Foundries and furniture-hardware makers still grind and polish heavy castings by hand. The work is dusty, tiring and uneven, and skilled polishers are hard to find. They need a six-axis industrial robot arm on its own stand, with a holder for the workpiece. It takes a piece to belt grinders and buffing machines standing around it, presses each face against them and turns the piece as it goes. It works two shifts a day among metal dust and polishing paste.

Cell builders buy it by comparing written offers. It is a middle-priced product: price counts, but lost shifts cost the user more. Cells are rearranged, so a forklift truck must be able to move it. The floor is concrete and may be drilled, but not dug out. The control cabinet is supplied separately. Safety follows ISO 10218-1.

| Need | Target or limit |
|---|---|
| Load on the tool face | 210 kg, centred up to 200 mm ahead of it and 150 mm off its axis |
| Reach, turning axis to wrist centre | 2,700 mm |
| Working field | all round, no dead sector; tool face turns ±300° |
| Speed | main axes 75°/s, wrist 90°/s, tool face 160°/s |
| Grinding force | 300 N, with up to 150 kg carried |
| Repeatability | ±0.15 mm |
| Mass with stand | at most 2,100 kg |
| Floor space of the fixed foot | at most 1,300 × 1,500 mm |
| Unevenness of the floor | up to 8 mm |
| Truck tines | up to 160 × 60 mm |
| Supply | 3 × 400 V, 22 kW; air at 6 bar |
| Tool face | ISO 9409-1-160-6-M10 |
| First workpiece | three-leg chair base, 270 mm radius; hub bore Ø34 × 52 with a 10 mm keyway |
| Volume | 1,000 a year |

## Design

**Design decisions**

1. **Gravity sizes the arm.** The load weighs 210 × 9.81 = 2,060 N. Its greatest levers are 2.81 m about the shoulder (A2), 1.56 m about the elbow (A3) and 0.46 m about the wrist's bend (A5). The arm's own weight adds an estimated 5.1 kN m at A2 and 0.84 kN m at A3. Grinding is lighter: at A3, 150 kg and 300 N need about 3.6 kN m against 4.05 kN m for the full load.

2. **A jointed arm, not a gantry.** A gantry covering a 2.7 m radius needs a frame over 5.4 m square, far beyond the floor space. The arm has A2 350 mm ahead of the turning axis, a 1,250 mm link arm and a 1,100 mm forearm offset by 55 mm. Reach is 350 + 1,250 + √(1,100² + 55²) = 2,701 mm.

3. **Gas and oil balance the shoulder.** A2 needs 5.8 + 5.1 = 10.9 kN m, but its drive gives 4.85 kN m continuously. An iron weight giving 7 kN m at 0.5 m behind A2 would add 1.4 t and break the mass limit. A hydraulic cylinder with two gas accumulators does the work. Its Ø60 piston and Ø36 rod leave 1,810 mm²; at 186 bar it pulls 33.7 kN on a 207 mm lever, or 7.0 kN m with the link arm level. The drive keeps 3.9 kN m there, and an estimated 4.1 kN m in the worst posture.

4. **Wrist motors behind the elbow.** Each weighs 12.5 kg. Three at the wrist would add 37.5 × 9.81 × 1.1 = 405 N m to A3 and lose the 88 N m by which they now balance the forearm. A3 would then need 4.5 kN m, all that it has. The price is three concentric shafts through the forearm: a Ø55 tube for A4, a Ø40 tube for A5 and a Ø15 shaft for A6. Mitre gears and two toothed belts carry A5 and A6 on through the wrist.

5. **One motor size for the main axes, one rating for the wrist.** Continuous torque is motor torque × ratio × 0.8 for losses.

| Axis | Static need, N m | Motor × ratio | Gives, N m |
|---|---|---|---|
| A1 | 300 × 3.3 = 990, from grinding | 26 × 185 | 3,800 |
| A2 | 4,100 | 26 × 235 | 4,850 |
| A3 | 4,050 | 26 × 219 | 4,500 |
| A4, A5 | about 1,000 | 9 × 171 | 1,200 |
| A6 | 2,060 × 0.15 = 310 | 9 × 101 | 700 |

   The bought cycloidal reducers have their own main bearings, so the joints need little more than machined faces and screw rings; A5 has a ball bearing on its far side as well. The A1 bearings are rated 25 kN m against about 13 kN m of tilting.

6. **Iron near the foot, aluminium beyond the elbow.** Base, column and link arm are ductile iron. Forearm, fork and swing housing are A356, since each kilogram at the wrist costs A3 10.8 N m. The fork's left cheek takes all of A5's torque and runs into the crotch on a 25 mm fillet.

7. **More than one turn at A1.** A fixed stop would leave a dead sector. A loose ring with a dog, carried along by a pin in the column, swings 18° each way before a crush buffer stops it; A1 turns 370°. A2 and A3 also have one-shot crush buffers, and A5 has polyurethane ones. No cable passes A4 or A6, so those two need no hard stop.

8. **Cables round the base.** The A1 motor stands on the turning axis, so the harness rolls round the base's drum in an energy chain. Its 120 mm bend is ten times the 12 mm lead. A conduit then leads it into the link arm, where it climbs in a closed channel, and a second conduit arches over to the forearm.

9. **Dust stays out.** A filter and a 0.5 mm orifice feed purge air to the boxes at the foot. Shaft seals close the gears, and a wiper cleans the balance rod.

10. **The stand must be anchored.** At full stretch the tilting moment is about 13 kN m. Weight holds back only (1,730 + 210) × 9.81 × 0.48 m = 9.1 kN m. Each of the four levelling feet therefore takes two M12 anchors, set after levelling.

**Making, at 1,000 a year**

- Base, column, link arm, forearm, fork, swing housing, belt cover and boxes: sand cast, then milled and drilled; cable hood: sand cast and drilled. The volume pays for patterns and core boxes; welding these hollow shapes would take many fitted plates each.
- Bed: plasma-cut S235 plate, 40 mm, with sawn legs welded on.
- Shafts and cartridges: turned; seal tracks hardened and ground. Long drive shafts: sawn from ground stock.
- Balance cylinder: machined steel; rod ground and chromed.
- Lids, gaskets and retainers: laser cut; stop ring: water-jet cut from tempered plate; notch rings: laser cut, then milled; cable band: laser cut and rolled.
- Motor plate: milled; truck pockets: sawn from box tube.
- Part holder, adapter, tool flange, side cap and pins: turned.
- Resolver board: etched and fitted with its components.
- Bought: motors, reducers, bearings, mitre gears, belts, accumulators, buffers, feet, energy chain and connectors.

**Assembly and service**

1. Weld the bed, fit its feet and bolt on the base.
2. Fit the A1 reducer, stop and chain, then the column and its motor; lay the harness and set the cable hood over it.
3. Fit the A2 reducer, link arm and motor.
4. Screw the A3 reducer to the forearm, hang both on the link arm and fit the motor.
5. Build the wrist on a bench, shim its gears and slide it into the forearm with its shafts.
6. Fit the motor plate, A4 and A5 motors with belts, bearing cup and A6 motor.
7. Slide the balance cylinder onto its crank pin, swing the tail into the column, pin and charge it.
8. Fit truck pockets, boxes and band and connect the harness; fill with lubricant, set the axes' zeros and mount the holder.

The band comes off in halves to open the chain and the A1 stop. Each axis has a gauge cartridge and a V-notch for finding zero again.

**Check against the brief**

| Target | Verdict |
|---|---|
| 210 kg | met on static torque at every axis, by estimated arm weights; to be tested |
| Reach | met: 2,701 mm |
| Working field | met: A1 370°, tool face ±350° |
| Speed | met: main axes 84°/s or more, wrist 100°/s, tool face 184°/s |
| Grinding force | met on torque; finish to be tested |
| Repeatability | to be tested |
| Mass | met: about 1,730 kg, partly estimated |
| Floor space | met: 1,132 × 1,326 mm over feet and boxes |
| Uneven floor | met: 32 mm of M24 thread still engaged after raising a foot 8 mm |
| Tines | met: the pockets are 230 × 80 mm inside, and the heads of their M20 screws leave 210 mm of width. Box tube 50 mm narrower would leave a 160 mm tine no play; lifting to be tested |
| Supply | 400 V and 6 bar met; motor ratings add up to 26.4 kW, so the cabinet must hold the total to 22 kW; to be tested |
| Tool face, chair base | chair base met: a Ø33.9 × 50 mm spigot with a 10 mm key enters its Ø34 × 52 mm bore. Tool face missed on its rim: six M10 on Ø160 and the Ø100 recess are right, but the flange is Ø190, not the standard's Ø200, and must be enlarged |
| Two shifts a day in dust | life of gears, bearings and seals to be tested |
| ISO 10218-1 | open: A2 and A5 first need stronger buffers (see Weak spots); the rest to be assessed |
| Volume | processes suit it; foundry output to be tested |
| Price | not costed |

**Weak spots**

- The A2 brake holds 70 × 235 = 16.5 kN m at the joint. If the balance loses its gas with a full load at full stretch, 10.9 kN m pull on it; a 30 N m brake, as on A1 and A3, would hold 7.05 kN m and slip. The pressure gauge must be read regularly. Catching the moving arm without gas is still missed: the brake then has 5.6 kN m to spare, but its closing time, the arm's run-on and the heat must be worked out before release, and the model's brake has no rating for them.
- The A1 buffer absorbs 130 kN × 53 mm = 6.9 kJ. A full-speed overrun brings an estimated 4.2 kJ, and the drive, still pushing with 9.0 kN m on a 270 mm lever, adds 1.8 kJ; a buffer for 4.5 kJ would fail. The force puts an estimated 190 MPa into the cast posts, 320 MPa into the pin and 430 MPa into the ring. S355 would yield at that, so the ring is of tempered 42CrMo4. The pin sits 70 mm deep and presses its bore with about 200 MPa; at 40 mm it would be 460 MPa. A crash test must confirm these estimates. Crush buffers are renewed after a crash.
- The A2 buffers are too weak for the same case. They absorb 100 kN × 46 mm = 4.6 kJ. At full stretch with the full load, a full-speed overrun forward brings an estimated 3 kJ; the drive, still pushing with 11.5 kN m on a 231 mm lever, adds 2.3 kJ, and the 3.9 kN m of weight left by the balance 0.8 kJ, about 6 kJ in all. Before release A2 needs buffers of higher energy, and their block and the link arm's lugs must be checked for the force.
- The A5 buffers are too weak as well. At 110°/s the load alone brings 210 × 0.46² × 1.92² / 2 = 82 J, and one pad of Ø20 × 8 mm must take it. That is 33 J per cm³, where polyurethane absorbs only a few. Before release A5 needs buffers of higher energy, sized for the drive's push as well.
- Tines reaching more than about 100 mm beyond the pockets can touch the conduit loop. This stays open: the pockets still need a stop that ends the tines short of it.
- The part holder's Ø26 neck is sized for the chair base; much heavier pieces need a holder of their own on the tool face.
- A few thick places in the column and fork have no riser or chill; section them on the first castings, and add risers or chills wherever the cut shows pores.
- The cable hood's screws bear on raw cast ears; spot-face these if the heads bed in.

design.py (build123d, millimetres) builds the pieces and their assembly, and ends with product, the parts list, where each made piece names the folder of its shop programs. Its other words: bodies: what moves as one, the first standing still; joins: how the copies of a body hold; joints: a tree, each at 0 in the pose drawn; loops: pins that close a linkage; couples: gears, screws, belts and cables; followers: pushed along until they touch; cables: drawn only; order: each copy with the way it comes from, and how far; show: about six seconds of the product at work; stands: false if it is held, hung or bolted down; mounted: what a wall, door or bench holds; pushed: stays until it is moved on; yearly: how many are made in a year; spec: the ratings, loads, sizes and flows of such a product; drives: what moves each axis; tools: tool points with their payload; tolerances: datums, sizes and fits that matter, by piece. Part 1 of 6:

FILE: design.py
"""Six-axis grinding and polishing robot, 210 kg at 2,700 mm, on its bed, with a part holder and a workpiece.

In the robot's frame x points along the forearm, y to its left and z up from the underside of the base.
"""
import math
from collections import namedtuple
from functools import cache

from build123d import *


# ---------------------------------------------------------------- axes
BED_TOP = 128
A2_X, A2_Z = 350, 750
LINK_LENGTH = 1250
FOREARM_LENGTH, A3_RISE = 1100, 55
FLANGE_REACH = 230
BASE_TURN = 135
RANGES = {"A1": (BASE_TURN - 185, BASE_TURN + 185), "A2": (-56, 90), "A3": (-209, 65), "A4": (-350, 350), "A5": (-215, 35), "A6": (-350, 350)}

# ---------------------------------------------------------------- shop sizes
STOCK, DRAFT = 3, 1.5
PITCH = {3: 0.5, 4: 0.7, 5: 0.8, 6: 1, 8: 1.25, 10: 1.5, 12: 1.75, 16: 2, 20: 2.5, 24: 3}
CLEAR = {3: 3.4, 4: 4.5, 5: 5.5, 6: 6.6, 8: 9, 10: 11, 12: 13.5, 16: 17.5, 20: 22, 24: 25}
CAP_HEAD = {3: (5.5, 2.5), 4: (7, 3), 5: (8.5, 4), 6: (10, 5), 8: (13, 6), 10: (16, 8), 12: (18, 10), 16: (24, 14), 20: (30, 17)}  # ISO 4762 head, key
HEX_HEAD = {20: (30, 12.5), 24: (36, 15)}  # ISO 4017 flats, height
SUNK_HEAD = 13.44  # ISO 10642 M6
LEAD_IN = 0.8
PILOT_PLAY, SPIGOT_PLAY, GRIP = 0.04, 0.1, 0.06  # of turned pilots, of the bought units' spigots, and of press fits
KEY_GRIP, RING_GRIP, RUBBER_GRIP, SOFT_GRIP = 0.025, 0.012, 0.3, 1.4  # of keys, of ball bearings, of shaft seals, and of rubber caps and bushes
CUP_GRIP, RACE_UNDER, NEEDLE_PLAY = 0.02, 0.01, 0.03  # a drawn cup sits in a bore N6 and runs on a shaft h6
HUB_PLAY, KEY_PLAY = 0.02, 0.1  # keyed hubs slide on
SET_D, SET_L = 4, 6  # ISO 4026
PORT_D, PORT_L = 10, 8  # DIN 906 taper plug M10 x 1
BONDED_SEALS, BONDED_T = {12: (12.7, 19), 16: (16.7, 24), 18: (18.7, 26)}, 1.5  # steel rings with a rubber lip, by thread: bore and outside
Key = namedtuple("Key", "width high length sunk way")
SHAFT_KEY, HOLDER_KEY = Key(5, 5, 16, 3, 2.3), Key(10, 8, 32, 5, 3.3)  # DIN 6885 A; the wrist's shafts are hollow and carry 21 N m at most
LOW_KEY = Key(5, 3, 16, 1.9, 1.2)  # DIN 6885-3, on the quills and under their gears

# ---------------------------------------------------------------- motors and reducers
Motor = namedtuple("Motor", "square flange pilot circle screw shaft shaft_length key length cap plug")
MAIN_MOTOR = Motor(192, 18, 180, 215, 12, 32, 58, (10, 3), 250, 136, 40)  # IEC 60072 flange FF215
WRIST_MOTOR = Motor(155, 16, 130, 165, 10, 19, 40, (6, 2.5), 190, 146, 23)  # IEC 60072 flange FF165
BELT_MOTOR = WRIST_MOTOR._replace(shaft=32, shaft_length=58, key=(10, 3))
SIGNAL_PLUG, PLUG_LENGTHS, PLUG_PITCHES = 23, {23: 44, 40: 48}, {23: 1, 40: 1.5}
PILOT_HIGH = 4
# depths count from the output face; a screw ring is (circle, thread, angles)
Reducer = namedtuple("Reducer", "output body flange high case_from flange_from flange_to case_ring output_ring ratio")


def spaced(count, first=None):
    return tuple((180 / count if first is None else first) + k * 360 / count for k in range(count))


R1 = Reducer(350, 400, 470, 145, 14, 67, 107, (436, 16, spaced(20)), (245, 16, tuple(a for a in spaced(24) if not 30 < a % 90 < 60)), 185)
R2 = Reducer(260, 330, 400, 130, 13, 13, 93, (366, 12, spaced(24)), (190, 16, spaced(16)), 235)
R3 = Reducer(230, 284, 340, 110, 12, 45, 75, (312, 12, spaced(20)), (190, 16, spaced(12)), 219)
R4 = Reducer(156, 180, 232, 90, 5, 17, 37, (212, 8, tuple(a for a in spaced(24) if abs(a - 180) > 45)), (124, 10, spaced(12)), 171)
R5 = Reducer(176, 160, 222, 70, 5, 5, 33, (202, 8, spaced(20)), (152, 8, spaced(28)), 171)
R6 = Reducer(130, 164, 206, 80, 11, 35, 50, (186, 8, spaced(16)), (78, 10, spaced(10)), 101)
HUB_RECESS = 8
INPUT_D, SEAL_D, SEAL_W, SEAL_SHOULDER, SEAL_FLOOR = 45, 62, 8, 54, 15  # DIN 3760 seal 45 x 62 x 8, pressed onto a shoulder
INPUT_GRIP, SHAFT_THREAD = 80, 24  # of the M12 screw that draws an input gear onto its motor shaft
FACE_RING = 80  # O-ring round a carrier's bore, inside its screws
A5_WINDOWS = 26, 108  # diameter and circle of six windows in the back of the A5 reducer
DOWEL_D, DOWEL_L, DOWEL_AT = 8, 20, {R1: 70, R2: 62, R3: 62, R4: 62, R5: 55, R6: 57}  # ISO 2338: clocks each carrier on its link
GAUGE_REACH, GAUGE_GAP, NOTCH_DEEP = 50, 1, 1.5  # from a gauge cartridge's seat to the notched face of the next link
GAUGE_SPOT, A1_GAUGE_PAD = 28, 3  # each seat is cast with stock and spot-faced from the machined datums

# ---------------------------------------------------------------- bed and base
BED_X, BED_Y, BED_T = 1060, 1280, 40
LEG, LEG_H = 90, 44
FOOT_D, FOOT_H, FOOT_STEM = 146, 22, 84
# Each foot takes two M12 floor anchors once the bed is level: the outer one is drilled and set past the plate's edge, the inner one through a plugged hole in the plate
FOOT_ANCHORS, ANCHOR_ACCESS, LEG_INSET = 124, 25, 5
FOOT_HEX, FOOT_HEAD, FOOT_NUT = (32, 8), (38, 8), 12  # the stem turns in its disc, between a hexagon above and a head below
BASE_R, BASE_FLAT, BASE_RIM, BASE_TOP_R, BASE_TOP = 545, 503, 22, 452, 97
PAD_W, PAD_TOP = 370, 40
ANCHOR_OUT, ANCHOR_SIDE = 492, 100
TROUGH_R, TROUGH_FLOOR = 412, 26
GUIDE_R, GUIDE_TOP, DECK_Z, DECK_T, BASE_DRAFT = 336, 232, 122, 14, 1.2  # the drum that carries the A1 seat and guides the harness
BASE_RELIEF = 8
BASE_WALL = 11
A1_FACE = 312
A1_SEAT = A1_FACE - R1.flange_to
BAND_R, BAND_FOOT, BAND_W, BAND_T, BAND_COAT, BAND_SLOPE = 432, BASE_TOP + 1, 208, 1.5, 0.15, 7.5
BAND_SEAM, BAND_COLLAR, BAND_SCREWS, BAND_SCREW_AT = 0.4, 22, spaced(6), 11  # degrees between its two halves; the collar of the base that they are screwed to
STOP_TABLE, STOP_T, STOP_RING_R, STOP_DOG_R, STOP_DOG, STOP_SWING = 264, 20, 246, 333, 7, 18  # trailing ring of the A1 stop; its dog and swing in degrees each way
STOP_SHOULDER, STOP_LAND, STOP_POST_R, STOP_POST_D = 20, 1, 256.5, 33  # ISO 7379 screws on raised lands hold the ring down with play
STOP_PIN_R, STOP_PIN_D, STOP_PIN_L, STOP_PIN_SUNK, STOP_BOSS_D = 325, 50, 42, 70, 84
A1_BUFFER, A1_STOP_R, A1_STOP, ABUTMENT_TOP, ABUTMENT_L = (46, 80), 270, 33.5, 299, 96  # crush buffers: diameter and length, the place of their middle
BOX_W, BOX_H, BOX_DEEP, BOX_Z, BOX_WALL, BOX_DRAFT, LID_T = 290, 170, 140, 100, 6, 1.5, 4
GASKET_T, LID_GAP, SPACER_D = 3, 2, 8
RDC_W, RDC_DEEP, RDC_X = 170, 70, -513
BOARD, BOARD_HOLES, BOARD_STAND, BOARD_T = 120, 110, 16, 1.6
DATA_SOCKET, RESOLVER_SOCKETS = (-52, 0), [(x, y) for y in (51, -51) for x in (-28, 2, 32)]

# ---------------------------------------------------------------- rotating column
DISC_R, DISC_Z, DISC_RIM = 475, 312, 16
HUB_R0, HUB_R1, HUB_FOOT, HUB_TOP = 402, 368, 348, 420
WELL_R, WELL_FLOOR, CARRIER_HUB_R, HUB_BOTTOM = 141, 348, 195, A1_FACE - HUB_RECESS - STOCK
COLUMN_WALL, RIB_T, RIB_EDGE = 12, 16, 336
DRUM_R, DRUM_PAD, COLUMN_IN, COLUMN_OUT, COLUMN_EDGE = 232, 10, 8, 265, 40
TAIL_IN, TOWER_FACE, TOWER_DRAFT = 160, 18, 1
TOWER_JOINT = COLUMN_IN + 8  # the cores meet here, and the draft runs both ways
# the column's side outline runs round these circles (x, z, radius; negative where it is hollow)
TOWER = ((90, 250, 55), (290, 250, 55), (438, 335, -90), (A2_X, A2_Z, DRUM_R), (-370, 1372, -700), (-355, 618, 50), (-355, 545, 50), (-5, 455, -40))
WINDOW = ((A2_X, A2_Z, 178), (180, 662, 85))
A2_FACE = COLUMN_IN - R2.flange_to
A2_MOTOR_SEAT = 78
FEED_PAD_R, FEED_PAD_L, FEED_PAD_W, FEED_PAD_TURN = 205, 90, 100, 255  # inside the shoulder; one riser feeds the seats of the A2 motor and reducer through it
POCKET_W, POCKET_H, POCKET_WALL, POCKET_L = 250, 100, 10, 460
POCKET_X, POCKET_Y, POCKET_Z, POCKET_BOLTS = -160, 275, 547, 370
HOOD_AT, HOOD_W, HOOD_L, HOOD_H, HOOD_NOSE, HOOD_WALL, HOOD_EAR = (200, -162), 116, 200, 74, 98, 5, 8
OUTLET, A2_CABLE_HOLE, CABLE_HOLE_D = (80, 96, 24, 211, -190), (210, 470), 56  # where the harness rises into the hood, and where the A2 leads enter the tower
BALANCER_PIVOT, BALANCER_Y, BALANCER_CRANK = (-435, 705), -188, 215
TAIL_W = 90
# A circular energy chain rolls round the base's drum as A1 turns. Its links lock against sagging, and bend at R120, ten diameters of the thickest lead
CHAIN_W, CHAIN_H, CHAIN_BEND, CHAIN_R, CHAIN_TONGUE, CHAIN_SCREWS, CHAIN_GRIP = 52, 40, 120, 369, 24, 26, 12
CHAIN_FIXED, CHAIN_FOLD, CHAIN_MOVING = 206, 357, -32  # degrees: its fixed end and its fold on the base, its moving end on the column
CHAIN_SEAT = CHAIN_H / 2 + 4
A2_BUFFER, A2_STOP_R, A2_BLOCK, A2_STOP, A2_STOP_Y, A2_BLOCK_END = (44, 70), 231, 133, 19, -82, -104  # crush buffers on both sides of a block behind the shoulder
A2_BUTTRESS = ((-40, -34), (-5, -34), (8, -22), (30, -11), (30, 11), (-14, 31), (-40, 34))  # round the block's foot: out from the buffers' circle, and degrees from the block
A2_RAMP = ((52, -52, 0), (84, COLUMN_IN + 2, 80), (150, COLUMN_IN + 2, 0), (150, TOWER_JOINT, 0))  # its ends run out into the drum's face: from the block's middle, y and corner radius
A2_LUGS, A2_LUG = (252, 48), ((196, -4, 0), (206, 0, 10), (248, 0, 6), (248, 7, 6), (190, 25, 0))  # the angles of their faces; their corners: radius, degrees behind the face, fillet
DRUM_BOSS, TABLE_BOSS, PAD_HOLE_Z = (165, 200, 938), (-203, 330, HUB_TOP + 4), POCKET_Z + 84

# ---------------------------------------------------------------- link arm, from A2: z, half width, back, ribbed face, share of the width left at the back
LINK_ROWS = ((-165, 62, -140, -100, 0.8), (-135, 104, -210, -100, 0.8), (-90, 132, -290, -100, 0.82), (-35, 146, -360, -100, 0.85), (60, 150, -436, -112, 0.82),
             (180, 150, -497, -158, 0.72), (330, 146, -524, -212, 0.64), (500, 141, -522, -236, 0.62), (680, 138, -512, -240, 0.62), (1050, 134, -476, -240, 0.66),
             (1190, 134, -420, -240, 0.8), (1280, 131, -362, -240, 0.85), (1340, 104, -316, -240, 0.8), (1378, 56, -280, -240, 0.8))
LINK_WALL, LINK_WEB, LINK_PARTING = 10, -335, -112
LINK_RECESS_D, LINK_PLATE = 224, 34
LOWER_HUB_R, UPPER_HUB_R = 205, 152
SIDE_CELLS = (((54, 916), (120, 916), (120, 1005), (54, 1005)), ((56, 786), (122, 786), (121, 902), (55, 902)), ((52, 606), (124, 606), (122, 772), (57, 772)),
              ((22, 436), (129, 436), (125, 592), (50, 592), (40, 520)), ((7, 385), (36, 296), (96, 212), (104, 110), (135, 110), (130, 422), (17, 422)))
MIDDLE_CELLS = (((41, 892), (41, 1005)), ((22, 506), (40, 620), (43, 780), (41, 878)), ((0, 414), (19, 492)), ((88, 128), (83, 206), (24, 288), (0, 362)), ((120, 1055), (120, 1170)))
EAR_R, EAR_IN, EAR_OUT, EAR_SEAT = 52, -108, -167, 53
A3_FACE = -225
CHANNEL, CHANNEL_YS, CHANNEL_BUSH, EARTH_X = (110, 66, 24), (-395, -382), 30, 38
A3_BUFFER = (40, 70)  # these crush buffers take a full-speed overrun against the drive's peak and the load's weight
A3_STOP_R, A3_STOPS, A3_STOP_Y, A3_LUG = 216, (-15, 51), -186, (64, 46)  # the places of their noses, and the lug that they meet
SECTOR_OUT, SECTOR_FLOOR, SECTOR_SPAN = -208, -148, 30  # their block, and its wider root in degrees each way
SECTOR_BLOCK, SECTOR_FILLET = ((-36, 12), (25, 3)), 15  # the block's inner and outer corners, from a buffer's axis and with their radii, and the fillet round its foot
SECTOR_CORE_R, SECTOR_CORE_ENDS, SECTOR_CORE_W, SECTOR_DECK = 206, (10, 30), 54, 35  # the root is cored out from inside, up to a deck under the block

# ---------------------------------------------------------------- forearm, from below A3
TUBE_ROWS = ((-133, 80, 106), (-70, 124, 126), (20, 142, 136), (130, 144, 136), (250, 140, 132), (380, 133, 125), (520, 124, 119), (640, 118, 116), (716, 116, 116))  # x, half width, half height
FIN_ROWS = ((-133, 91, -254, 296, 40), (-70, 92, -256, 292, 42), (20, 90, -236, 270, 44), (130, 86, -186, 236, 46), (250, 80, -142, 212, 48), (380, 72, -108, 128, 48),
            (440, 68, -92, 92, 48))  # x, half width, bottom, top, corner
ARM_WALL = 11
BAY_FLOOR = 18  # under the A3 motor, bored through for its input gear
ARM_REAR, ARM_NOSE = -130, 713
A3_SEAT, A3_MOTOR_SEAT = A3_FACE + R3.flange_to, 68
CAP_X, CAP_Y, CAP_D, CAP_HOLE = 462, 132, 100, 80
PLATE_T, PLATE_W, PLATE_H = 15, 176, 508
MOTOR_PITCH = 170
BULKHEAD, BULKHEAD_FACE = (-64, -40), -62
FIN_BOSS, FIN_LUG = (298, 86, 146), (28, 140, 8, 310, 168)
CLAMP_AT, CLAMP_TURN, CLAMP_SCREWS, CLAMP_H, CONDUIT_D = (345, -92, 168), 45, 76, 76, 50

# ---------------------------------------------------------------- wrist, from its centre
FORK_REAR = ARM_NOSE + R4.flange_to - FOREARM_LENGTH
NECK_R = 92  # it fits the vise
FORK_ROWS = ((FORK_REAR - STOCK, -NECK_R, NECK_R, NECK_R, 2), (-318, -NECK_R, NECK_R + 1, NECK_R, 2), (-260, -110, 124, 99, 2.6), (-195, -120, 152, 98, 3.8), (-120, -122, 166, 93, 6), (-60, -122, 168, 86, 8), (0, -122, 168, 82, 8))  # x, right, left, half height, fullness
LEFT_IN, LEFT_OUT, LEFT_R = 145, 172, 100
CHEEK_FLAT, CHEEK_RUNOUT = [(8 * k - 91, 11 * k + 34) for k in range(7)], 33  # the milled inner face narrows into the crotch: x and half height
RIGHT_IN, RIGHT_OUT, RIGHT_R = -106, -135, 84
BELT_FLOOR, COVER_H, COVER_WALL, COVER_RIM = -115, 33, 5, 17
COVER_REAR, COVER_HALF = -346, 70
CROTCH, SWING_LIMIT = 115, 125
CHEEK_FILLET = 25  # between the crotch and the left cheek, which carries the A5 reducer
A5_APEX, A6_APEX = -285, -200
SWING_R, SWING_FLANGE = 104, LEFT_IN - R5.flange_to
A6_FACE = 200
A6_SEAT = A6_FACE - R6.flange_to
SIDE_CAP_D, SIDE_CAP_STEP, SIDE_CAP_PILOT, SIDE_RECESS = 130, 85, 60, 9
NotchRing = namedtuple("NotchRing", "outside bore screws turn")
NOTCH_RINGS, NOTCH_RING_T = {R4: NotchRing(152, 96, R4.output_ring, -30), R6: NotchRing(106, 60, (82, 6, spaced(3)), -60)}, 10  # behind the A4 and A6 carriers
RING_PILOT, RING_PILOT_GRIP, RING_DOWEL, RING_SLOT = 8, 0.04, (6, 16), (6.02, 2)  # each is pressed onto a pilot of its carrier and clocked by a dowel in a radial slot opposite its notch
FORK_SPIGOT = 90
FORK_WALL = 32  # between the A4 carrier and the oil of the gear chamber; the carrier's threads end blind in it
# along a gear cartridge, from the gear's apex
MITRE_M, MITRE_Z, MITRE_FACE, MITRE_FRONT, MITRE_BACK = 2, 28, 10, 20, 42
MITRE_KEYWAY = 25  # in the large bore the keyway ends here and leaves the rim under the toe whole
CART_FROM, CART_SEAT, CART_FLANGE, CART_SHOULDER, CART_TO = 44, 76, 84, 96, 114
CART_D, CART_FLANGE_D, CART_CIRCLE, CART_NOSE = 62, 84, 73, 55
QUILL_D, QUILL_BORE, COLLAR_D, COLLAR_TO, SHAFT_D = 30, 18, 35, 117, 15
B6906, B6011, B6206, B6908, B6003 = (30, 47, 9), (55, 90, 18), (30, 62, 16), (40, 62, 12), (17, 35, 10)  # ISO 15 bore, outside, width
HK1516 = (15, 21, 16)  # DIN 618, sealed
SHAFT_SEAL, SHAFT_SEAL_FLOOR, G15 = (30, 42, 7), 62, (15, 21, 3)  # DIN 3760 seal, and the sealing ring of a drawn cup
SEAL_TRACK = (CART_FROM + B6906[2], SHAFT_SEAL_FLOOR)  # where a cartridge's shaft is hardened under the seal's lip
AXK1528, LS1528, SHAFT_COLLAR = (15.1, 28, 2), (15.1, 28, 2.75), (28, 12)  # needle thrust cage, the ground race on each side of it, and the collar
THRUST_H = AXK1528[2] + 2 * LS1528[2]
RETAINER_D, RETAINER_T = 88, 3
KEEPER_W, KEEPER_SCREWS, KEEPER_BORE, CHEEK_FLOAT = 94, 72, 84, 0.5  # the plate and the shoulder that hold a 6011's outer ring
# Polyurethane AT10 on steel cords: 16 mm of width bear 2,000 N on the cords, and on twelve teeth 1,400 N at rest and 630 N at full speed; the peak pulls 512 N
BELT_PITCH, BELT_BACK, BELT_CORD, TEETH, A5_TEETH = 10, 2, 0.91, 26, 27
MOTOR_SHIFT, ADJUSTER_D = 1, 12  # each way: eccentric screws push the A4 and A5 motors along their plate to tension their belts
ROLLER_D, ROLLER_L, ROLLER_FOOT, ROLLER_THROW, ROLLER_SUNK = 50, 25, 4, 5, 8  # eccentric rollers tension the wrist belts from inside, so that these never bend backward
WRIST_PULLEY_W, REAR_PULLEY_W = 20, 24
INNER_BELT, OUTER_BELT = COLLAR_TO, 139
ROLLERS = {INNER_BELT: ((-112, 23), 180), OUTER_BELT: ((-84, -25), 0)}  # the place of each one's screw, and the angle to which it is set
STUB_NOSE, STUB_TAIL, STUB_TAIL_D = A5_APEX - A6_APEX + MITRE_BACK + THRUST_H, 151, 32
A5_PULLEY_X, A4_PULLEY_X = -126, -101
A5_TUBE, A4_TUBE = (40, 5, -138.5, 697.5), (55, 4, -103, 680)  # outside, wall, from, to
SNAP_DEEP, SNAP_HIGH, SNAP_T, SNAP_GROOVE = 0.6, 2.3, 1.5, 1.6  # snap rings SW
A6_SHAFT_FROM, COUPLING = -102, (28, -138, -70)

# ---------------------------------------------------------------- tool
TOOL_FLANGE_D, TOOL_CIRCLE, TOOL_RECESS_D, TOOL_RECESS = 190, 160, 100, 8  # ISO 9409-1-160-6-M10
ADAPTER_T, ADAPTER_CONE_D, ADAPTER_HUB_D, ADAPTER_HUB = 18, 70, 48, 12
STEM_D, STEM_L, STEM_FOOT = 26, 72, 6
SHANK_D, SHANK_GRIP, SHANK_L, SHANK_THREAD, SHANK_STUD, SHANK_WASHER = 32, 0.04, 35, 16, 24, (17, 45, 6)  # DIN 6340 washer
HOLDER_COLLAR_D, HOLDER_COLLAR, HOLDER_D, HOLDER_L = 72, 37, 54, 165
SPIGOT_D, SPIGOT_L = 34, 50
STAR_HUB_D, STAR_HUB, STAR_R, STAR_TURN = 50, 96, 270, -153

# ---------------------------------------------------------------- counterbalance, from its rear pivot
BARREL_D, BARREL_BORE, BARREL_FROM, BARREL_TO, BARREL_MOUTH = 70, 60, 40, 375, 4
HEAD_L, HEAD_W, HEAD_H, HEAD_LIP, BARREL_SUNK = 70, 90, 270, 10, 10
BARREL_GROOVE, BACKUP_GROOVE, BACKUP_T = 2.5, 1.5, 1.4  # an O-ring's groove, wider at the head for a back-up ring on the side away from the oil
HEAD_STEP, HEAD_STEP_W = 16, 30  # a step along the head's top edge lets the link arm pass while its rear buffer folds
ROD_D, PISTON_FROM, PISTON_L = 36, 42, 44
ROD_THREAD, ROD_PITCH, ROD_STUD, ROD_FLATS, ROD_FLATS_L = 24, 2, 26, 32, 20
EYE_R, EYE_W, EYE_SHANK = 57, 38, 89
TIE_D, TIE_L, TIE_SQUARE, ACCUMULATOR_AT, ACCUMULATOR_D, ACCUMULATOR_L = 12, 420, 66, 108, 114, 168
REAR_PIN_D, REAR_HEAD_D, KEEPER_AT = 30, 67, 26
CRANK_PIN_D, CRANK_COLLAR_D, CRANK_SHOULDER_D, CRANK_CAP_T = 60, 68, 58, 8
HK3038, G30, CUP_SUNK = (30, 37, 38), (30, 37, 4), 4.5  # DIN 618, and the sealing rings outside them
TAIL_WASHER = 30.5, 54, 1.5  # guides the tail between its cheeks and shuts its cups and their seals in
B2210, EYE_CLIP = (50, 90, 28), (93.5, 3, 3.15)  # sealed spherical roller bearing; groove, thickness and groove width of its DIN 472 circlip
BALANCER_SLOPE = math.degrees(math.atan2(A2_Z - BALANCER_PIVOT[1], A2_X - BALANCER_PIVOT[0]))
BALANCER_LENGTH = math.hypot(A2_Z - BALANCER_PIVOT[1], A2_X - BALANCER_PIVOT[0]) - BALANCER_CRANK

# ================================================================ sketches and features
WAYS = {"+X": Vector(1, 0, 0), "-X": Vector(-1, 0, 0), "+Y": Vector(0, 1, 0), "-Y": Vector(0, -1, 0), "+Z": Vector(0, 0, 1), "-Z": Vector(0, 0, -1)}
for way, angle in (("A2 forward", A2_BLOCK + A2_STOP + 90), ("A2 back", A2_BLOCK - A2_STOP - 90), ("A3 down", A3_STOPS[0] - 90), ("A3 up", A3_STOPS[1] + 90)):  # drafted faces of the buffers
    WAYS[way] = WAYS["+X"].rotate(Axis.Z, -DRAFT).rotate(Axis.Y, -angle)
for way, angle in (("A1 left", A1_STOP - 90), ("A1 right", 90 - A1_STOP)):
    WAYS[way] = WAYS["+X"].rotate(Axis.Y, -BASE_DRAFT).rotate(Axis.Z, angle)
WAYS["A5 up"], WAYS["A5 down"] = (WAYS["+X"].rotate(Axis.Y, side * (90 - SWING_LIMIT)) for side in (1, -1))
for angle in BAND_SCREWS:
    WAYS[f"band {angle:g}"] = WAYS["+X"].rotate(Axis.Y, -BAND_SLOPE).rotate(Axis.Z, angle)
WAYS["A4 gauge"], WAYS["A6 gauge"] = WAYS["+Y"].rotate(Axis.X, NOTCH_RINGS[R4].turn), WAYS["+X"].rotate(Axis.Z, -NOTCH_RINGS[R6].turn)
WAYS["box top"] = WAYS["+Y"].rotate(Axis.X, -BOX_DRAFT)
CUT, KEEP = Mode.SUBTRACT, Mode.INTERSECT
# holes enter a face that looks along `way`; kind is drill, ream, tap or spot (a flat seat)
Holes = namedtuple("Holes", "way points d depth kind blind pitch", defaults=("drill", False, None))


def facing(way, x=0, y=0, z=0):
    """The plane through a point that looks along an axis."""
    square = next((WAYS[name] for name in ("+X", "+Y", "+Z") if abs(WAYS[name].dot(WAYS[way])) < 1e-9), WAYS["+Z"].cross(WAYS[way]))
    return Plane((x, y, z), x_dir=square, z_dir=WAYS[way])


def polar(r, angle, x=0, y=0):
    return x + r * math.cos(math.radians(angle)), y + r * math.sin(math.radians(angle))


def circle_of(circle, angles):
    return [polar(circle / 2, a) for a in angles]


def corners_of(w, h, x=0, y=0):
    return [(x + i * w / 2, y + j * h / 2) for i, j in ((1, 1), (-1, 1), (-1, -1), (1, -1))]


def holes(way, at, points, d, depth, kind="drill", blind=False, pitch=None):
    return Holes(way, [facing(way, *at).from_local_coords(p) for p in points], d, depth, kind, blind, pitch or (PITCH[d] if kind == "tap" else None))


def tapped(way, at, points, d, depth, pitch=None):
    return holes(way, at, points, d, depth, "tap", True, pitch)


def oil_port(name, way, at, depth):
    """An oil way through a wall, tapped at its mouth for a taper plug."""
    return {f"{name} way": holes(way, at, [(0, 0)], PORT_D - 1, depth, blind=True), name: holes(way, at, [(0, 0)], PORT_D, PORT_L + 4, "tap", pitch=1)}


def gauge_port(name, way, at, depth, spot=GAUGE_SPOT):
    """The way of a gauge cartridge through a wall, spot-faced and tapped at its mouth."""
    return {f"{name} seat": holes(way, tuple(Vector(at) + WAYS[way] * STOCK), [(0, 0)], spot, STOCK, "spot"),
            f"{name} way": holes(way, at, [(0, 0)], 12 - PITCH[12], depth), name: holes(way, at, [(0, 0)], 12, 12, "tap")}


def dowel_hole(r, way, at, through=0):
    return holes(way, at, [(DOWEL_AT[r], 0)], DOWEL_D + 0.1, through or DOWEL_L / 2 + 1, "ream", not through)


def ring_points(ring):
    return circle_of(ring[0], ring[2])


def core_drill(h):
    """Diameter and full depth of the drill that opens a hole."""
    if h.kind == "tap":
        return round(h.d - h.pitch, 2), h.depth + 2 * h.pitch * h.blind
    return (round(h.d, 1) - (0.15 if h.d <= 13 else 0.25), h.depth + h.blind) if h.kind == "ream" else (h.d, h.depth)


def outline(points, radius=0):
    """A face from corners (x, y) or (x, y, radius)."""
    with BuildSketch(mode=Mode.PRIVATE) as sketch:
        with BuildLine():
            Polyline(*[p[:2] for p in points], close=True)
        make_face()
        for p in points:
            if r := p[2] if len(p) > 2 else radius:
                fillet(sketch.vertices().sort_by_distance((*p[:2], 0))[0], r)
    return sketch.sketch


def wrap(circles, inset=0):
    """The face that a band encloses when it is led anticlockwise round circles (x, y, radius)."""
    circles = [(Vector(x, y), r - inset) for x, y, r in circles]
    spans = []
    for (a, ra), (b, rb) in zip(circles, circles[1:] + circles[:1]):
        out = math.degrees(math.atan2((b - a).Y, (b - a).X) - math.acos((ra - rb) / (b - a).length))
        spans.append((a + Vector(polar(ra, out)), b + Vector(polar(rb, out)), out))
    with BuildSketch(mode=Mode.PRIVATE) as sketch:
        with BuildLine():
            for (centre, r), before, after in zip(circles, spans[-1:] + spans, spans):
                sweep = (after[2] - before[2]) % 360 - 360 * (r < 0)
                ThreePointArc(before[1], centre + Vector(polar(r, before[2] + sweep / 2)), after[0])
                Line(after[0], after[1])
        make_face()
    return sketch.sketch


def oblong(w, h, r=0, x=0, y=0):
    return outline(corners_of(w, h, x, y), r)


def discs(d, points=((0, 0),)):
    with BuildSketch(mode=Mode.PRIVATE) as sketch:
        with Locations(*points):
            Circle(d / 2)
    return sketch.sketch


def hexagon(flats):
    return outline([polar(flats / math.sqrt(3), a) for a in spaced(6, 0)])


def prism(sketch, start, end, plane=Plane.XY, mode=Mode.ADD):
    """Extrudes a sketch between two heights over a plane."""
    return extrude(plane.offset(start) * sketch, amount=end - start, dir=plane.z_dir, mode=mode)


def across(sketch, y0, y1, mode=Mode.ADD):
    """Extrudes a side view (x, z) from y0 to y1."""
    return prism(sketch, -y0, -y1, Plane.XZ, mode)


def tapered(sketch, start, end, plane=Plane.XY, mode=Mode.ADD, at=None, angle=DRAFT):
    """Extrudes a sketch so that it narrows toward `end` by the foundry's draft; it has its own size at `at`, by default the start."""
    with BuildPart(mode=Mode.PRIVATE) as body:
        prism(sketch, start, end, plane)
        draft(body.faces().filter_by(plane, reverse=True), plane.offset(start if at is None else at), math.copysign(angle, end - start))
    return add(body.part, mode=mode)


def sloped(sketch, y0, y1, mode=Mode.ADD, at=None, angle=DRAFT):
    """Extrudes a side view (x, z) from y0 to y1 with draft."""
    return tapered(sketch, -y0, -y1, Plane.XZ, mode, at and -at, angle)


def turned(profile, plane=Plane.XY, mode=Mode.ADD):
    """Revolves a profile (radius, height, corner radius) about a plane's normal."""
    return revolve(plane.location * (Plane.XZ * outline(profile)), Axis(plane.origin, plane.z_dir), mode=mode)


def drill(*groups):
    """Cuts holes: threads at their major diameter, blind holes with the drill's point."""
    tools = []
    for h in groups:
        d, depth = core_drill(h)
        step = [(d / 2, -h.depth), (d / 2, -depth)] if h.kind == "tap" and h.blind else []
        tool = turned([(0, 0), (h.d / 2, 0), (h.d / 2, -h.depth if step else -depth), *step, (0, -depth - 0.3 * d * h.blind)], mode=Mode.PRIVATE)
        tools += [facing(h.way, *p).location * tool for p in h.points]
    add(tools, mode=CUT)


# a machined seat: faced to `face` across, then bored in steps (diameter, depth), the first with a lead-in
Seat = namedtuple("Seat", "way at face bores")


def machine(*seats):
    for seat in seats:
        top = seat.face or seat.bores[0][0] + 2 * LEAD_IN
        profile, depth = [(0, STOCK + 1), (top / 2, STOCK + 1), (top / 2, 0)], 0
        for k, (d, deep) in enumerate(seat.bores):
            profile += [(d / 2, -depth)] if k else [(d / 2 + LEAD_IN, 0)] * bool(seat.face) + [(d / 2, -LEAD_IN)]
            profile, depth = profile + [(d / 2, -deep)], deep
        turned(profile + [(0, -depth)], facing(seat.way, *seat.at), CUT)


# the V-notch in which a gauge cartridge finds its axis's zero runs across a machined face, at an angle in that face
Notch = namedtuple("Notch", "way at turn length")


def notch_plane(n):
    return Plane(facing(n.way, *n.at).location * Rot(0, 0, n.turn))


def cut_notch(n):
    extrude(notch_plane(n) * wrap([(side * n.length / 2, 0, NOTCH_DEEP) for side in (-1, 1)]), amount=0.02 - NOTCH_DEEP, taper=45, mode=CUT)


# a turned piece: steps (diameter, up to z, and for a cone its diameter there) outside and inside from `start`, grooves (diameter, from, to), threads (diameter, pitch, from, to)
Turning = namedtuple("Turning", "start outside inside grooves threads", defaults=((), (), ()))


def stepped(start, steps, edge):
    """The outline (radius, z) of stepped diameters with their corners broken; edge is negative in a bore."""
    points, z, lead = [], start, abs(edge)
    for k, (d, end, *cone) in enumerate(steps):
        first = d > 0 and not cone and (k == 0 or (d - steps[k - 1][0]) * edge > 2 * lead ** 2)
        last = d > 0 and not cone and (k == len(steps) - 1 or (d - steps[k + 1][0]) * edge > 2 * lead ** 2)
        points += [(d / 2 - edge, z), (d / 2, z + lead)] if first else [(d / 2, z)]
        points += [(d / 2, end - lead), (d / 2 - edge, end)] if last else [((cone or [d])[0] / 2, end)]
        z = end
    return list(dict.fromkeys(points))


def groove(d, z0, z1):
    turned([(d / 2, z0), (d / 2 + 12, z0), (d / 2 + 12, z1), (d / 2, z1)], mode=CUT)


def lathe(t):
    inside = stepped(t.start, t.inside or [(0, t.outside[-1][1])], -0.5)
    turned(stepped(t.start, t.outside, LEAD_IN) + inside[::-1])
    for sizes in t.grooves:
        groove(*sizes)


def even(rows, count):
    """Rows at even steps on curves that pass through the given ones and never overshoot them."""
    steps = [math.hypot(b[0] - a[0], max(abs(v - u) for u, v in zip(a[1:], b[1:]))) for a, b in zip(rows, rows[1:])]
    rates = [[(v - u) / h for u, v in zip(a, b)] for a, b, h in zip(rows, rows[1:], steps)]
    slopes = [rates[0], *([2 * p * q / (p + q) if p * q > 0 else 0 for p, q in zip(a, b)] for a, b in zip(rates, rates[1:])), rates[-1]]
    out = []
    for i in range(count):
        s, k = i * sum(steps) / (count - 1), 0
        while k < len(steps) - 1 and s > steps[k]:
            s, k = s - steps[k], k + 1
        t, h = s / steps[k], steps[k]
        out.append([(1 + 2 * t) * (1 - t) ** 2 * a + t * (1 - t) ** 2 * h * p + t * t * (3 - 2 * t) * b + t * t * (t - 1) * h * q for a, b, p, q in zip(rows[k], rows[k + 1], slopes[k], slopes[k + 1])])
    return out


def squircle(angle, w, h, n):
    """The radius of a full oval with half axes w and h."""
    c, s = polar(1, angle)
    return (abs(c / w) ** n + abs(s / h) ** n) ** (-1 / n)


def spline_section(x, halves):
    """A section across x from two runs of points (y, z) that meet at the parting."""
    return Face(Wire([Edge.make_spline([Vector(x, *p) for p in half], parameters=list(range(len(half)))) for half in halves]))


# ================================================================ base frame
def lean(high):
    """How far a drafted wall of the base leans over a height."""
    return high * math.tan(math.radians(BASE_DRAFT))


def on_band(along, inward=0):
    """Radius and height of a point so far up the band's cone, and so far inside it."""
    return polar(-inward, BAND_SLOPE, *polar(along, 90 + BAND_SLOPE, BAND_R, BAND_FOOT))


def band_screw(angle, inward=0):
    r, z = on_band(BAND_SCREW_AT, inward)
    return f"band {angle:g}", (*polar(r, angle), z)


def chain_screws(turn):
    """The two screws in the tongue of one of the chain's end brackets."""
    return [polar(CHAIN_TONGUE / 2, turn + 90, *polar(CHAIN_R + side * CHAIN_SCREWS / 2, turn)) for side in (-1, 1)]


PADS = spaced(4)
ANCHORS = [polar(side * ANCHOR_SIDE, a + 90, *polar(ANCHOR_OUT, a)) for a in PADS for side in (-1, 1)]
BASE_PINS = [polar(ANCHOR_OUT, a) for a in PADS[::2]]
STOP_SIDES = {"A1 left": 1, "A1 right": -1}
STOP_BUFFERS = {way: polar(A1_BUFFER[1] / 2, side * (A1_STOP + 90), *polar(A1_STOP_R, side * A1_STOP)) for way, side in STOP_SIDES.items()}
STOP_POSTS, STOP_Z = (70, 180, 290), STOP_TABLE + STOP_SHOULDER / 2
A1_NOTCH = Notch("+Z", (*polar(A1_STOP_R, -48), ABUTMENT_TOP), -48, 64)
BOX_SCREWS = corners_of(210, 38, 0, 52 - BOX_Z)
BOX_WINDOW, BOX_EARTH = (150, 48, 12, 0, 52 - BOX_Z), (-90, 72 - BOX_Z)
BASE_SEATS = {"reducer": Seat("+Z", (0, 0, A1_SEAT), R1.flange + 6, [(R1.body, 40)])}
BASE_HOLES = {
    "fixture": holes("+Z", (0, 0, TROUGH_FLOOR), circle_of(GUIDE_R + TROUGH_R, spaced(8)), 9, TROUGH_FLOOR),  # they drain the trough too
    "anchor": holes("+Z", (0, 0, PAD_TOP), ANCHORS, CLEAR[24], PAD_TOP),
    "pin": holes("+Z", (0, 0, PAD_TOP), BASE_PINS, 20.5, PAD_TOP),
    "reducer": tapped("+Z", (0, 0, A1_SEAT), ring_points(R1.case_ring), 16, 29),
    "stop": tapped("+Z", (0, 0, STOP_TABLE + STOP_LAND), circle_of(2 * STOP_POST_R, STOP_POSTS), 16, 28),
    **{way: tapped(way, (*p, STOP_Z), [(0, 0)], 10, 18) for way, p in STOP_BUFFERS.items()},
    "chain": holes("+Z", (0, 0, TROUGH_FLOOR), chain_screws(CHAIN_FIXED), 6, TROUGH_FLOOR - BASE_RELIEF, "tap"),
    **oil_port("drain", "+Y", (0, R1.flange / 2 + 4, A1_SEAT - 41), 54),
    **{f"band {a:g}": tapped(*band_screw(a, BAND_T), [(0, 0)], 5, 10) for a in BAND_SCREWS},
    "box": tapped("-X", (-BASE_TOP_R, 0, BOX_Z), [(y, -z) for y, z in BOX_SCREWS], 8, 18),
    "earth": tapped("-X", (-BASE_TOP_R, 0, BOX_Z), [(-BOX_EARTH[0], -BOX_EARTH[1])], 6, 15),
}
ANCHOR_SPOT = 50, 2
A1_SUMP = A1_SEAT - 46


@cache
def base_hollow():
    """What the core leaves open under the skirt and the deck."""
    inner = TROUGH_R + BASE_WALL
    with BuildPart() as room:
        turned([(inner, -40), (BASE_FLAT - BASE_WALL, -40), (BASE_FLAT - BASE_WALL, BASE_RIM - 4, 10), (BASE_TOP_R - 2, BASE_TOP - 19, 8), (inner, BASE_TOP - 19, 8)])
        for a in PADS:
            prism(Rot(0, 0, a) * oblong(200, PAD_W, 0, ANCHOR_OUT), -50, BASE_TOP, mode=CUT)
        prism(oblong(200, 520, 0, -ANCHOR_OUT), -50, BASE_TOP, mode=CUT)
        turned([(0, -40), (GUIDE_R - BASE_WALL - 1, -40), (GUIDE_R - BASE_WALL - 3, DECK_Z - DECK_T - 1, 16), (R1.body / 2 + 26, A1_SUMP - 12, 40), (0, A1_SUMP - 12)])
    return room.part


def abutment(side):
    """The post behind an A1 buffer; its foot runs into the A1 seat."""
    inner, outer, top = STOP_RING_R + 3, STOP_PIN_R - STOP_PIN_D / 2 - 4, ABUTMENT_TOP + STOCK
    ends = [(A1_BUFFER[1] / 2 + lean(z - STOP_Z), z) for z in (top, DECK_Z)] + [(A1_BUFFER[1] / 2 + ABUTMENT_L, DECK_Z), (A1_BUFFER[1] / 2 + ABUTMENT_L / 2, top)]
    with BuildPart(mode=Mode.PRIVATE) as post:
        turned([(R1.flange / 2 - 6, DECK_Z), (outer + lean(top - DECK_Z), DECK_Z), (outer, top), (inner, top), (inner - lean(top - A1_SEAT), A1_SEAT - 6, 4), (R1.flange / 2 - 6, A1_SEAT - 6)])
        prism(outline([(side * y, z) for y, z in ends]), 0, GUIDE_R, Plane.YZ.rotated((0, 0, side * A1_STOP)), KEEP)
    return post.part


@cache
def base_skin():
    with BuildPart() as base:
        turned([(0, -STOCK), (BASE_R, -STOCK), (BASE_R - 1, BASE_RIM, 10), (BASE_TOP_R + 3, BASE_TOP, 8), (0, BASE_TOP)])
        loft([Plane.XY.offset(z) * oblong(2 * half, 2 * half) for z, half in ((-STOCK, BASE_FLAT + 1), (BASE_RIM, BASE_FLAT), (BASE_TOP + 1, BASE_TOP_R + 6))], ruled=True, mode=KEEP)
        for a in spaced(4, 0):  # relief between the four pads
            prism(Rot(0, 0, a) * outline([(0, 0), polar(800, -25.5), polar(800, 25.5)]), -STOCK, BASE_RELIEF, mode=CUT)
        turned([(0, -STOCK), (TROUGH_R + 6, -STOCK), (TROUGH_R + 4, BASE_RELIEF), (0, BASE_RELIEF)], mode=CUT)
        for a in PADS:  # pockets for the anchor bolts
            loft([Rot(0, 0, a) * (Plane.XY.offset(z) * oblong(200 + 2 * more, PAD_W - 60 + 2 * more, 36, BASE_TOP_R + 98)) for z, more in ((PAD_TOP, 0), (BASE_TOP + 3, 4))], mode=CUT)
        loft([Plane.XY.offset(z) * oblong(300 + more, 480 + more, 8, -570) for z, more in ((-STOCK, 0), (BASE_TOP + 3, 5))], mode=CUT)  # bay for the boxes
        turned([(0, BASE_RELIEF), (BASE_TOP_R - 0.5, BASE_RELIEF), (BASE_TOP_R - 2, BASE_TOP), (0, BASE_TOP)])
        loft([Plane.XY.offset(z) * oblong(60, w, 6, 30 - BASE_TOP_R) for z, w in ((BASE_RELIEF, 270), (BASE_TOP - 6, 264))])
        turned([(0, TROUGH_FLOOR), (TROUGH_R - 2, TROUGH_FLOOR, 12), (TROUGH_R, BASE_TOP), (0, BASE_TOP)], mode=CUT)
        foot, top = (on_band(along, BAND_T + BAND_COAT) for along in (-3, BAND_COLLAR))
        turned([(TROUGH_R, BASE_TOP), foot, (*top, 2), (TROUGH_R + 1, top[1], 2)])
        seat, bore = A1_SEAT + STOCK, R1.body / 2 - STOCK
        crest = GUIDE_R - lean(GUIDE_TOP - TROUGH_FLOOR)
        turned([(0, TROUGH_FLOOR - 5), (GUIDE_R + 20, TROUGH_FLOOR - 5), (GUIDE_R + 20, TROUGH_FLOOR), (GUIDE_R, TROUGH_FLOOR, 6), (crest, GUIDE_TOP, 3), (crest - 7, GUIDE_TOP, 3),
                (crest - 10, DECK_Z, 8), (R1.flange / 2 + 3, A1_SUMP - 2, 4), (R1.flange / 2 + 2, seat), (bore, seat), (bore - 1, A1_SUMP, 4), (0, A1_SUMP)])
        across(outline([(-32, GUIDE_TOP + 1), (-28, DECK_Z + 4, 20), (28, DECK_Z + 4, 20), (32, GUIDE_TOP + 1)]), GUIDE_R - 24, GUIDE_R, CUT)  # way to the drain plug
        for a in STOP_POSTS:  # they carry the trailing ring
            turned([(0, A1_SUMP - 18), (STOP_POST_D / 2 + 3, A1_SUMP - 18), (STOP_POST_D / 2, STOP_TABLE + STOCK), (0, STOP_TABLE + STOCK)], facing("+Z", *polar(STOP_POST_R, a)))
            tapered(Rot(0, 0, a) * oblong(30, 24, 0, STOP_POST_R - 15), A1_SUMP - 18, A1_SEAT - 2 * STOCK)
        add([abutment(side) for side in STOP_SIDES.values()])
    return base.part

def make_base_frame():
    with BuildPart() as base:
        add(base_skin())
        add(base_hollow(), mode=CUT)
        prism(oblong(*BOX_WINDOW), -BASE_TOP_R, 30 - TROUGH_R, facing("+X", z=BOX_Z), CUT)
        machine(*BASE_SEATS.values())
        prism(oblong(2 * BASE_R, 2 * BASE_R), -STOCK, 0, mode=CUT)
        for p in BASE_HOLES["stop"].points:
            turned([(0, 0), (STOP_SHOULDER / 2, 0), (STOP_SHOULDER / 2, -STOP_LAND), (STOP_POST_D / 2 + 2, -STOP_LAND), (STOP_POST_D / 2 + 2, STOCK), (0, STOCK)], facing("+Z", *p), CUT)
        split(bisect_by=Plane.XY.offset(ABUTMENT_TOP), keep=Keep.BOTTOM)
        cut_notch(A1_NOTCH)
        prism(discs(ANCHOR_SPOT[0], ANCHORS), PAD_TOP - ANCHOR_SPOT[1], PAD_TOP + 1, mode=CUT)
        drill(*BASE_HOLES.values())
    return base.part


# ================================================================ rotating column
A2_AXIS = facing("+Y", A2_X, 0, A2_Z)
POCKET_POINTS = [(POCKET_X + side * POCKET_BOLTS / 2, 0) for side in (-1, 1)]
MOTOR_SCREWS = {motor: circle_of(motor.circle, spaced(4)) for motor in (MAIN_MOTOR, WRIST_MOTOR, BELT_MOTOR)}
CHEEK_IN, CHEEK_T = BALANCER_Y + TAIL_W / 2 + 2, 24
CHEEK_OUT = BALANCER_Y - TAIL_W / 2 - 2
CHEEK_PLATES = (24 - POCKET_Y, CHEEK_IN + 14)  # their inner faces
REAR_PIN_SEAT = 10 - POCKET_Y
HOOD_SCREWS = corners_of(HOOD_W + 20, 100)
A1_GAUGE, A1_GAUGE_SEAT = polar(A1_STOP_R, -68), HUB_TOP + A1_GAUGE_PAD
A2_STOP_SIDES = {"A2 forward": 1, "A2 back": -1}
A2_BUFFERS = {way: polar(A2_BUFFER[1] / 2, A2_BLOCK + side * (A2_STOP - 90), *polar(A2_STOP_R, A2_BLOCK + side * A2_STOP, A2_X, A2_Z)) for way, side in A2_STOP_SIDES.items()}
A2_NOTCH = Notch("-Y", tuple(facing("-Y", A2_X, A2_BLOCK_END, A2_Z).from_local_coords(polar(A2_STOP_R, A2_BLOCK))), A2_BLOCK, 56)
COLUMN_SEATS = {
    "A1 carrier": Seat("-Z", (0, 0, A1_FACE - HUB_RECESS), 2 * CARRIER_HUB_R + 10, [(R1.output, HUB_RECESS), (SEAL_SHOULDER, WELL_FLOOR - A1_FACE + HUB_RECESS)]),
    "A1 motor": Seat("+Z", (0, 0, WELL_FLOOR), 2 * WELL_R - 6, [(MAIN_MOTOR.pilot, PILOT_HIGH + 1), (SEAL_D, SEAL_FLOOR)]),
    "stop pin": Seat("-Z", (-STOP_PIN_R, 0, A1_FACE - HUB_RECESS), STOP_BOSS_D + 6, [(STOP_PIN_D, STOP_PIN_SUNK)]),
    "A2 case": Seat("-Y", (A2_X, COLUMN_IN, A2_Z), R2.flange + 10, [(R2.body, 39)]),
    "A2 motor": Seat("+Y", (A2_X, A2_MOTOR_SEAT, A2_Z), 272, [(MAIN_MOTOR.pilot, PILOT_HIGH + 1), (SEAL_D, SEAL_FLOOR), (SEAL_SHOULDER, 30)]),
    "A2 block": Seat("-Y", A2_NOTCH.at, 112, []),
    "balancer": Seat("-Y", (BALANCER_PIVOT[0], REAR_PIN_SEAT, BALANCER_PIVOT[1]), REAR_HEAD_D + 3, [(REAR_PIN_D, CHEEK_IN + CHEEK_T - REAR_PIN_SEAT)]),  # through the outer cheek and into the inner one, in line
}
COLUMN_HOLES = {
    "fixture": holes("+Z", (0, 0, HUB_TOP), circle_of(660, (-22, -32, -70, -80, -100, -112, -145)) + circle_of(590, (-170, 172)), 9, COLUMN_WALL),  # plugged after milling
    "A1 carrier": holes("+Z", (0, 0, WELL_FLOOR), ring_points(R1.output_ring), CLEAR[16], WELL_FLOOR - A1_FACE),
    "A1 motor": tapped("+Z", (0, 0, WELL_FLOOR), MOTOR_SCREWS[MAIN_MOTOR], 12, 21),
    "dowel": dowel_hole(R1, "-Z", (0, 0, A1_FACE)),
    "stop pin": tapped("-Z", (-STOP_PIN_R, 0, A1_FACE - HUB_RECESS + STOP_PIN_SUNK), [(0, 0)], 12, 24),
    "A2 case": tapped("-Y", COLUMN_SEATS["A2 case"].at, ring_points(R2.case_ring), 12, 26),
    "A2 motor": tapped("+Y", COLUMN_SEATS["A2 motor"].at, MOTOR_SCREWS[MAIN_MOTOR], 12, 20),
    "left pocket": holes("+Y", (0, POCKET_Y, POCKET_Z), POCKET_POINTS, 20, 26, "tap", True),
    "pads": tapped("+Y", (POCKET_X, POCKET_Y, PAD_HOLE_Z), [(side * POCKET_BOLTS / 2, 0) for side in (-1, 0, 1)], 12, 13),
    "right pocket": holes("-Y", (0, -POCKET_Y, POCKET_Z), POCKET_POINTS, 20, 24, "tap"),
    "hood": tapped("+Z", (*HOOD_AT, HUB_TOP), HOOD_SCREWS, 6, COLUMN_WALL + 2.5),
    **{way: tapped(way, (x, A2_STOP_Y, z), [(0, 0)], 10, 18) for way, (x, z) in A2_BUFFERS.items()},
    "A2 oil": holes("+Y", COLUMN_SEATS["A2 motor"].at, [(40, 112), (40, -112)], 16, 29, "tap", pitch=1.5),  # drain and filler
    "chain": tapped("-Z", (0, 0, DISC_Z), [(x, -y) for x, y in chain_screws(CHAIN_MOVING)], 6, 15),
    "pin keeper": tapped("-Y", (0, REAR_PIN_SEAT, KEEPER_AT), [BALANCER_PIVOT], 8, 16),
    **gauge_port("gauge", "+Z", (*A1_GAUGE, A1_GAUGE_SEAT), A1_GAUGE_SEAT - WELL_FLOOR, 32),
}


def tower(inset, y0, bottom):
    """The shoulder drum with its neck and tail, or the room inside them."""
    with BuildPart(mode=Mode.PRIVATE) as body:
        sloped(wrap(TOWER, inset), y0, COLUMN_OUT - inset, at=TAIL_IN, angle=TOWER_DRAFT)
        fillet(body.faces().sort_by(Axis.Y)[-1].edges(), COLUMN_EDGE - inset)
        fillet(body.faces().sort_by(Axis.Y)[0].edges(), 8)
        bay = WELL_R + 3 + inset  # room for the A1 motor
        prism(outline([(bay, -100), (bay, TAIL_IN + inset, bay), (-520, TAIL_IN + inset), (-520, -100)]), 100, 1100, mode=CUT)
        split(bisect_by=Plane.XY.offset(bottom))
    return body.part


def turntable():
    return turned([(0, DISC_Z), (DISC_R, DISC_Z), (DISC_R - 1, DISC_Z + DISC_RIM, 7), (HUB_R0, HUB_FOOT, 20), (HUB_R1, HUB_TOP, 12), (0, HUB_TOP)], mode=Mode.PRIVATE)


@cache
def column_skin():
    px, pz = BALANCER_PIVOT
    with BuildPart() as column:
        add(turntable())
        add(tower(0, COLUMN_IN, DISC_Z + 4))
        fillet(column.edges(Select.NEW), 11)
        turned([(0, COLUMN_IN - STOCK), (R2.flange / 2 + 2, COLUMN_IN - STOCK), (R2.flange / 2 + 2, COLUMN_IN + 8), (0, COLUMN_IN + 8)], A2_AXIS)
        for x in (POCKET_POINTS[0][0], POCKET_X, POCKET_POINTS[1][0]):  # pads for the left fork pocket
            pad = sloped(wrap([(x, POCKET_Z - 14, 25), (x, POCKET_Z + 92, 22)]), COLUMN_OUT - COLUMN_EDGE, POCKET_Y, Mode.PRIVATE, POCKET_Y)
            add(pad.fillet(6, pad.faces().sort_by(Axis.Y)[-1].edges()))
        sloped(oblong(90, 36, 4, A2_X, A2_Z + DRUM_R + DRUM_PAD - 18), DRUM_BOSS[1], DRUM_BOSS[1] - 130, angle=TOWER_DRAFT)  # pad for the rating plate
        # cheeks of the counterbalance's pivot and the web that ties the inner one to the tail
        sloped(wrap([(-230, 410, 25), (40, 410, 25), (35, 565, 32), (-230, 700, -100), (px, pz, 48), (-385, 520, 30)]), CHEEK_PLATES[0], -POCKET_Y)
        sloped(discs(84, [BALANCER_PIVOT]), CHEEK_PLATES[0], CHEEK_OUT)
        sloped(wrap([(-305, 410, 24), (-135, 410, 24), (px, pz, 42), (-400, 530, 20)]), CHEEK_PLATES[1], CHEEK_IN + CHEEK_T + 10)
        sloped(discs(76, [BALANCER_PIVOT]), CHEEK_PLATES[1], CHEEK_IN)
        for y in (CHEEK_IN + 20, TAIL_IN + 6):
            sloped(oblong(24, 112, 8, -375, 575), TOWER_JOINT, y, angle=TOWER_DRAFT)
        half = A2_BUFFER[0] / 2 + 2
        block = [polar(side * out, A2_BLOCK + side * A2_STOP, *A2_BUFFERS[way]) for way, side in A2_STOP_SIDES.items() for out in (half, -half)]
        root = [polar(A2_STOP_R + out, A2_BLOCK + a, A2_X, A2_Z) for out, a in A2_BUTTRESS]
        hub = discs(2 * LOWER_HUB_R + 8, [(A2_X, A2_Z)])
        sloped(outline(block, 2) - hub, TOWER_JOINT, A2_BLOCK_END - STOCK, at=A2_STOP_Y)  # carries the A2 buffers
        sloped(outline(root, 4) - hub, TOWER_JOINT, COLUMN_IN + 40)
        with BuildPart():  # the block's buttress
            sloped(outline(root, 4), TOWER_JOINT, A2_STOP_Y)
            sloped(hub, A2_STOP_Y, TOWER_JOINT, CUT, TOWER_JOINT)
            prism(outline([*A2_RAMP, *((-t, y, r) for t, y, r in A2_RAMP[::-1])]), 0, 2 * A2_STOP_R, Plane(Pos(A2_X, 0, A2_Z) * Rot(0, 90 - A2_BLOCK, 0)), KEEP)
        for x, y, z in (DRUM_BOSS, TABLE_BOSS):  # bosses for a user's supply lines
            turned([(0, z - 84), (21, z - 84), (19, z, 4), (0, z)], facing("+Z", x, y))
        turned([(0, HUB_TOP - 2), (15, HUB_TOP - 2), (14, A1_GAUGE_SEAT + STOCK), (0, A1_GAUGE_SEAT + STOCK)], facing("+Z", *A1_GAUGE))
    return column.part


@cache
def turntable_hollow():
    """The room under the turntable, between its ribs."""
    roof, middle = HUB_TOP - COLUMN_WALL, (DISC_Z + HUB_TOP) / 2
    with BuildPart() as room:
        turned([(CARRIER_HUB_R, DISC_Z - 60), (HUB_R0 + 6, DISC_Z - 60), (HUB_R0 + 4, DISC_Z + 8, 10), (HUB_R1 - 8, roof, 10), (WELL_R + COLUMN_WALL + 2, roof, 10),
                (WELL_R + COLUMN_WALL + 4, WELL_FLOOR + 14, 30), (CARRIER_HUB_R, DISC_Z + 14, 16)])
        with BuildPart(mode=Mode.PRIVATE) as rib:  # it widens and deepens into the hub
            half = [(WELL_R, 44, 0), (CARRIER_HUB_R + 40, RIB_T / 2, 120), (DISC_R, RIB_T / 2, 0)]
            tapered(outline([(x, -y, r) for x, y, r in half] + half[::-1]), HUB_TOP, DISC_Z, at=middle)
            across(outline([(WELL_R, DISC_Z), (CARRIER_HUB_R + 10, DISC_Z, 40), (285, RIB_EDGE, 100), (DISC_R, RIB_EDGE), (DISC_R, HUB_TOP), (WELL_R, HUB_TOP)]), -50, 50, KEEP)
        with PolarLocations(0, 6):
            add(rib.part, mode=CUT)
        tapered(discs(STOP_BOSS_D, [(-STOP_PIN_R, 0)]), HUB_TOP, HUB_BOTTOM, mode=CUT, at=HUB_BOTTOM)
        tapered(oblong(COLUMN_WALL, 500, 0, -STOP_PIN_R), HUB_TOP, RIB_EDGE, mode=CUT, at=middle)  # these two brace the stop pin's boss
        tapered(oblong(STOP_PIN_R, 24, 0, -STOP_PIN_R / 2), HUB_TOP, DISC_Z, mode=CUT, at=middle)
        tapered(discs(28, [A1_GAUGE]), HUB_TOP, WELL_FLOOR, mode=CUT)
        tapered(wrap([(*p, 10) for p in chain_screws(CHAIN_MOVING)]), HUB_TOP, DISC_Z, mode=CUT, at=DISC_Z)
    return room.part


@cache
def tower_hollow():
    with BuildPart() as room:
        add(tower(COLUMN_WALL, COLUMN_IN + TOWER_FACE, HUB_FOOT + 4))
        turned([(0, 0), (R2.flange / 2 + 2, 0), (R2.flange / 2 - 2, COLUMN_IN + 40, 10), (R2.body / 2 + 10, A2_MOTOR_SEAT - 12, 12), (134, A2_MOTOR_SEAT - 10, 4),
                (132, A2_MOTOR_SEAT + STOCK), (0, A2_MOTOR_SEAT + STOCK)], A2_AXIS, CUT)
        pad = Pos(A2_X, A2_Z) * Rot(0, 0, FEED_PAD_TURN) * oblong(FEED_PAD_L, FEED_PAD_W, 12, FEED_PAD_R - FEED_PAD_L / 2)
        sloped(pad, COLUMN_IN, A2_MOTOR_SEAT + STOCK, CUT, A2_MOTOR_SEAT + STOCK)
        for x, _ in POCKET_POINTS:
            sloped(discs(48, [(x, POCKET_Z)]), POCKET_Y, POCKET_Y - 44, CUT)
    return room.part
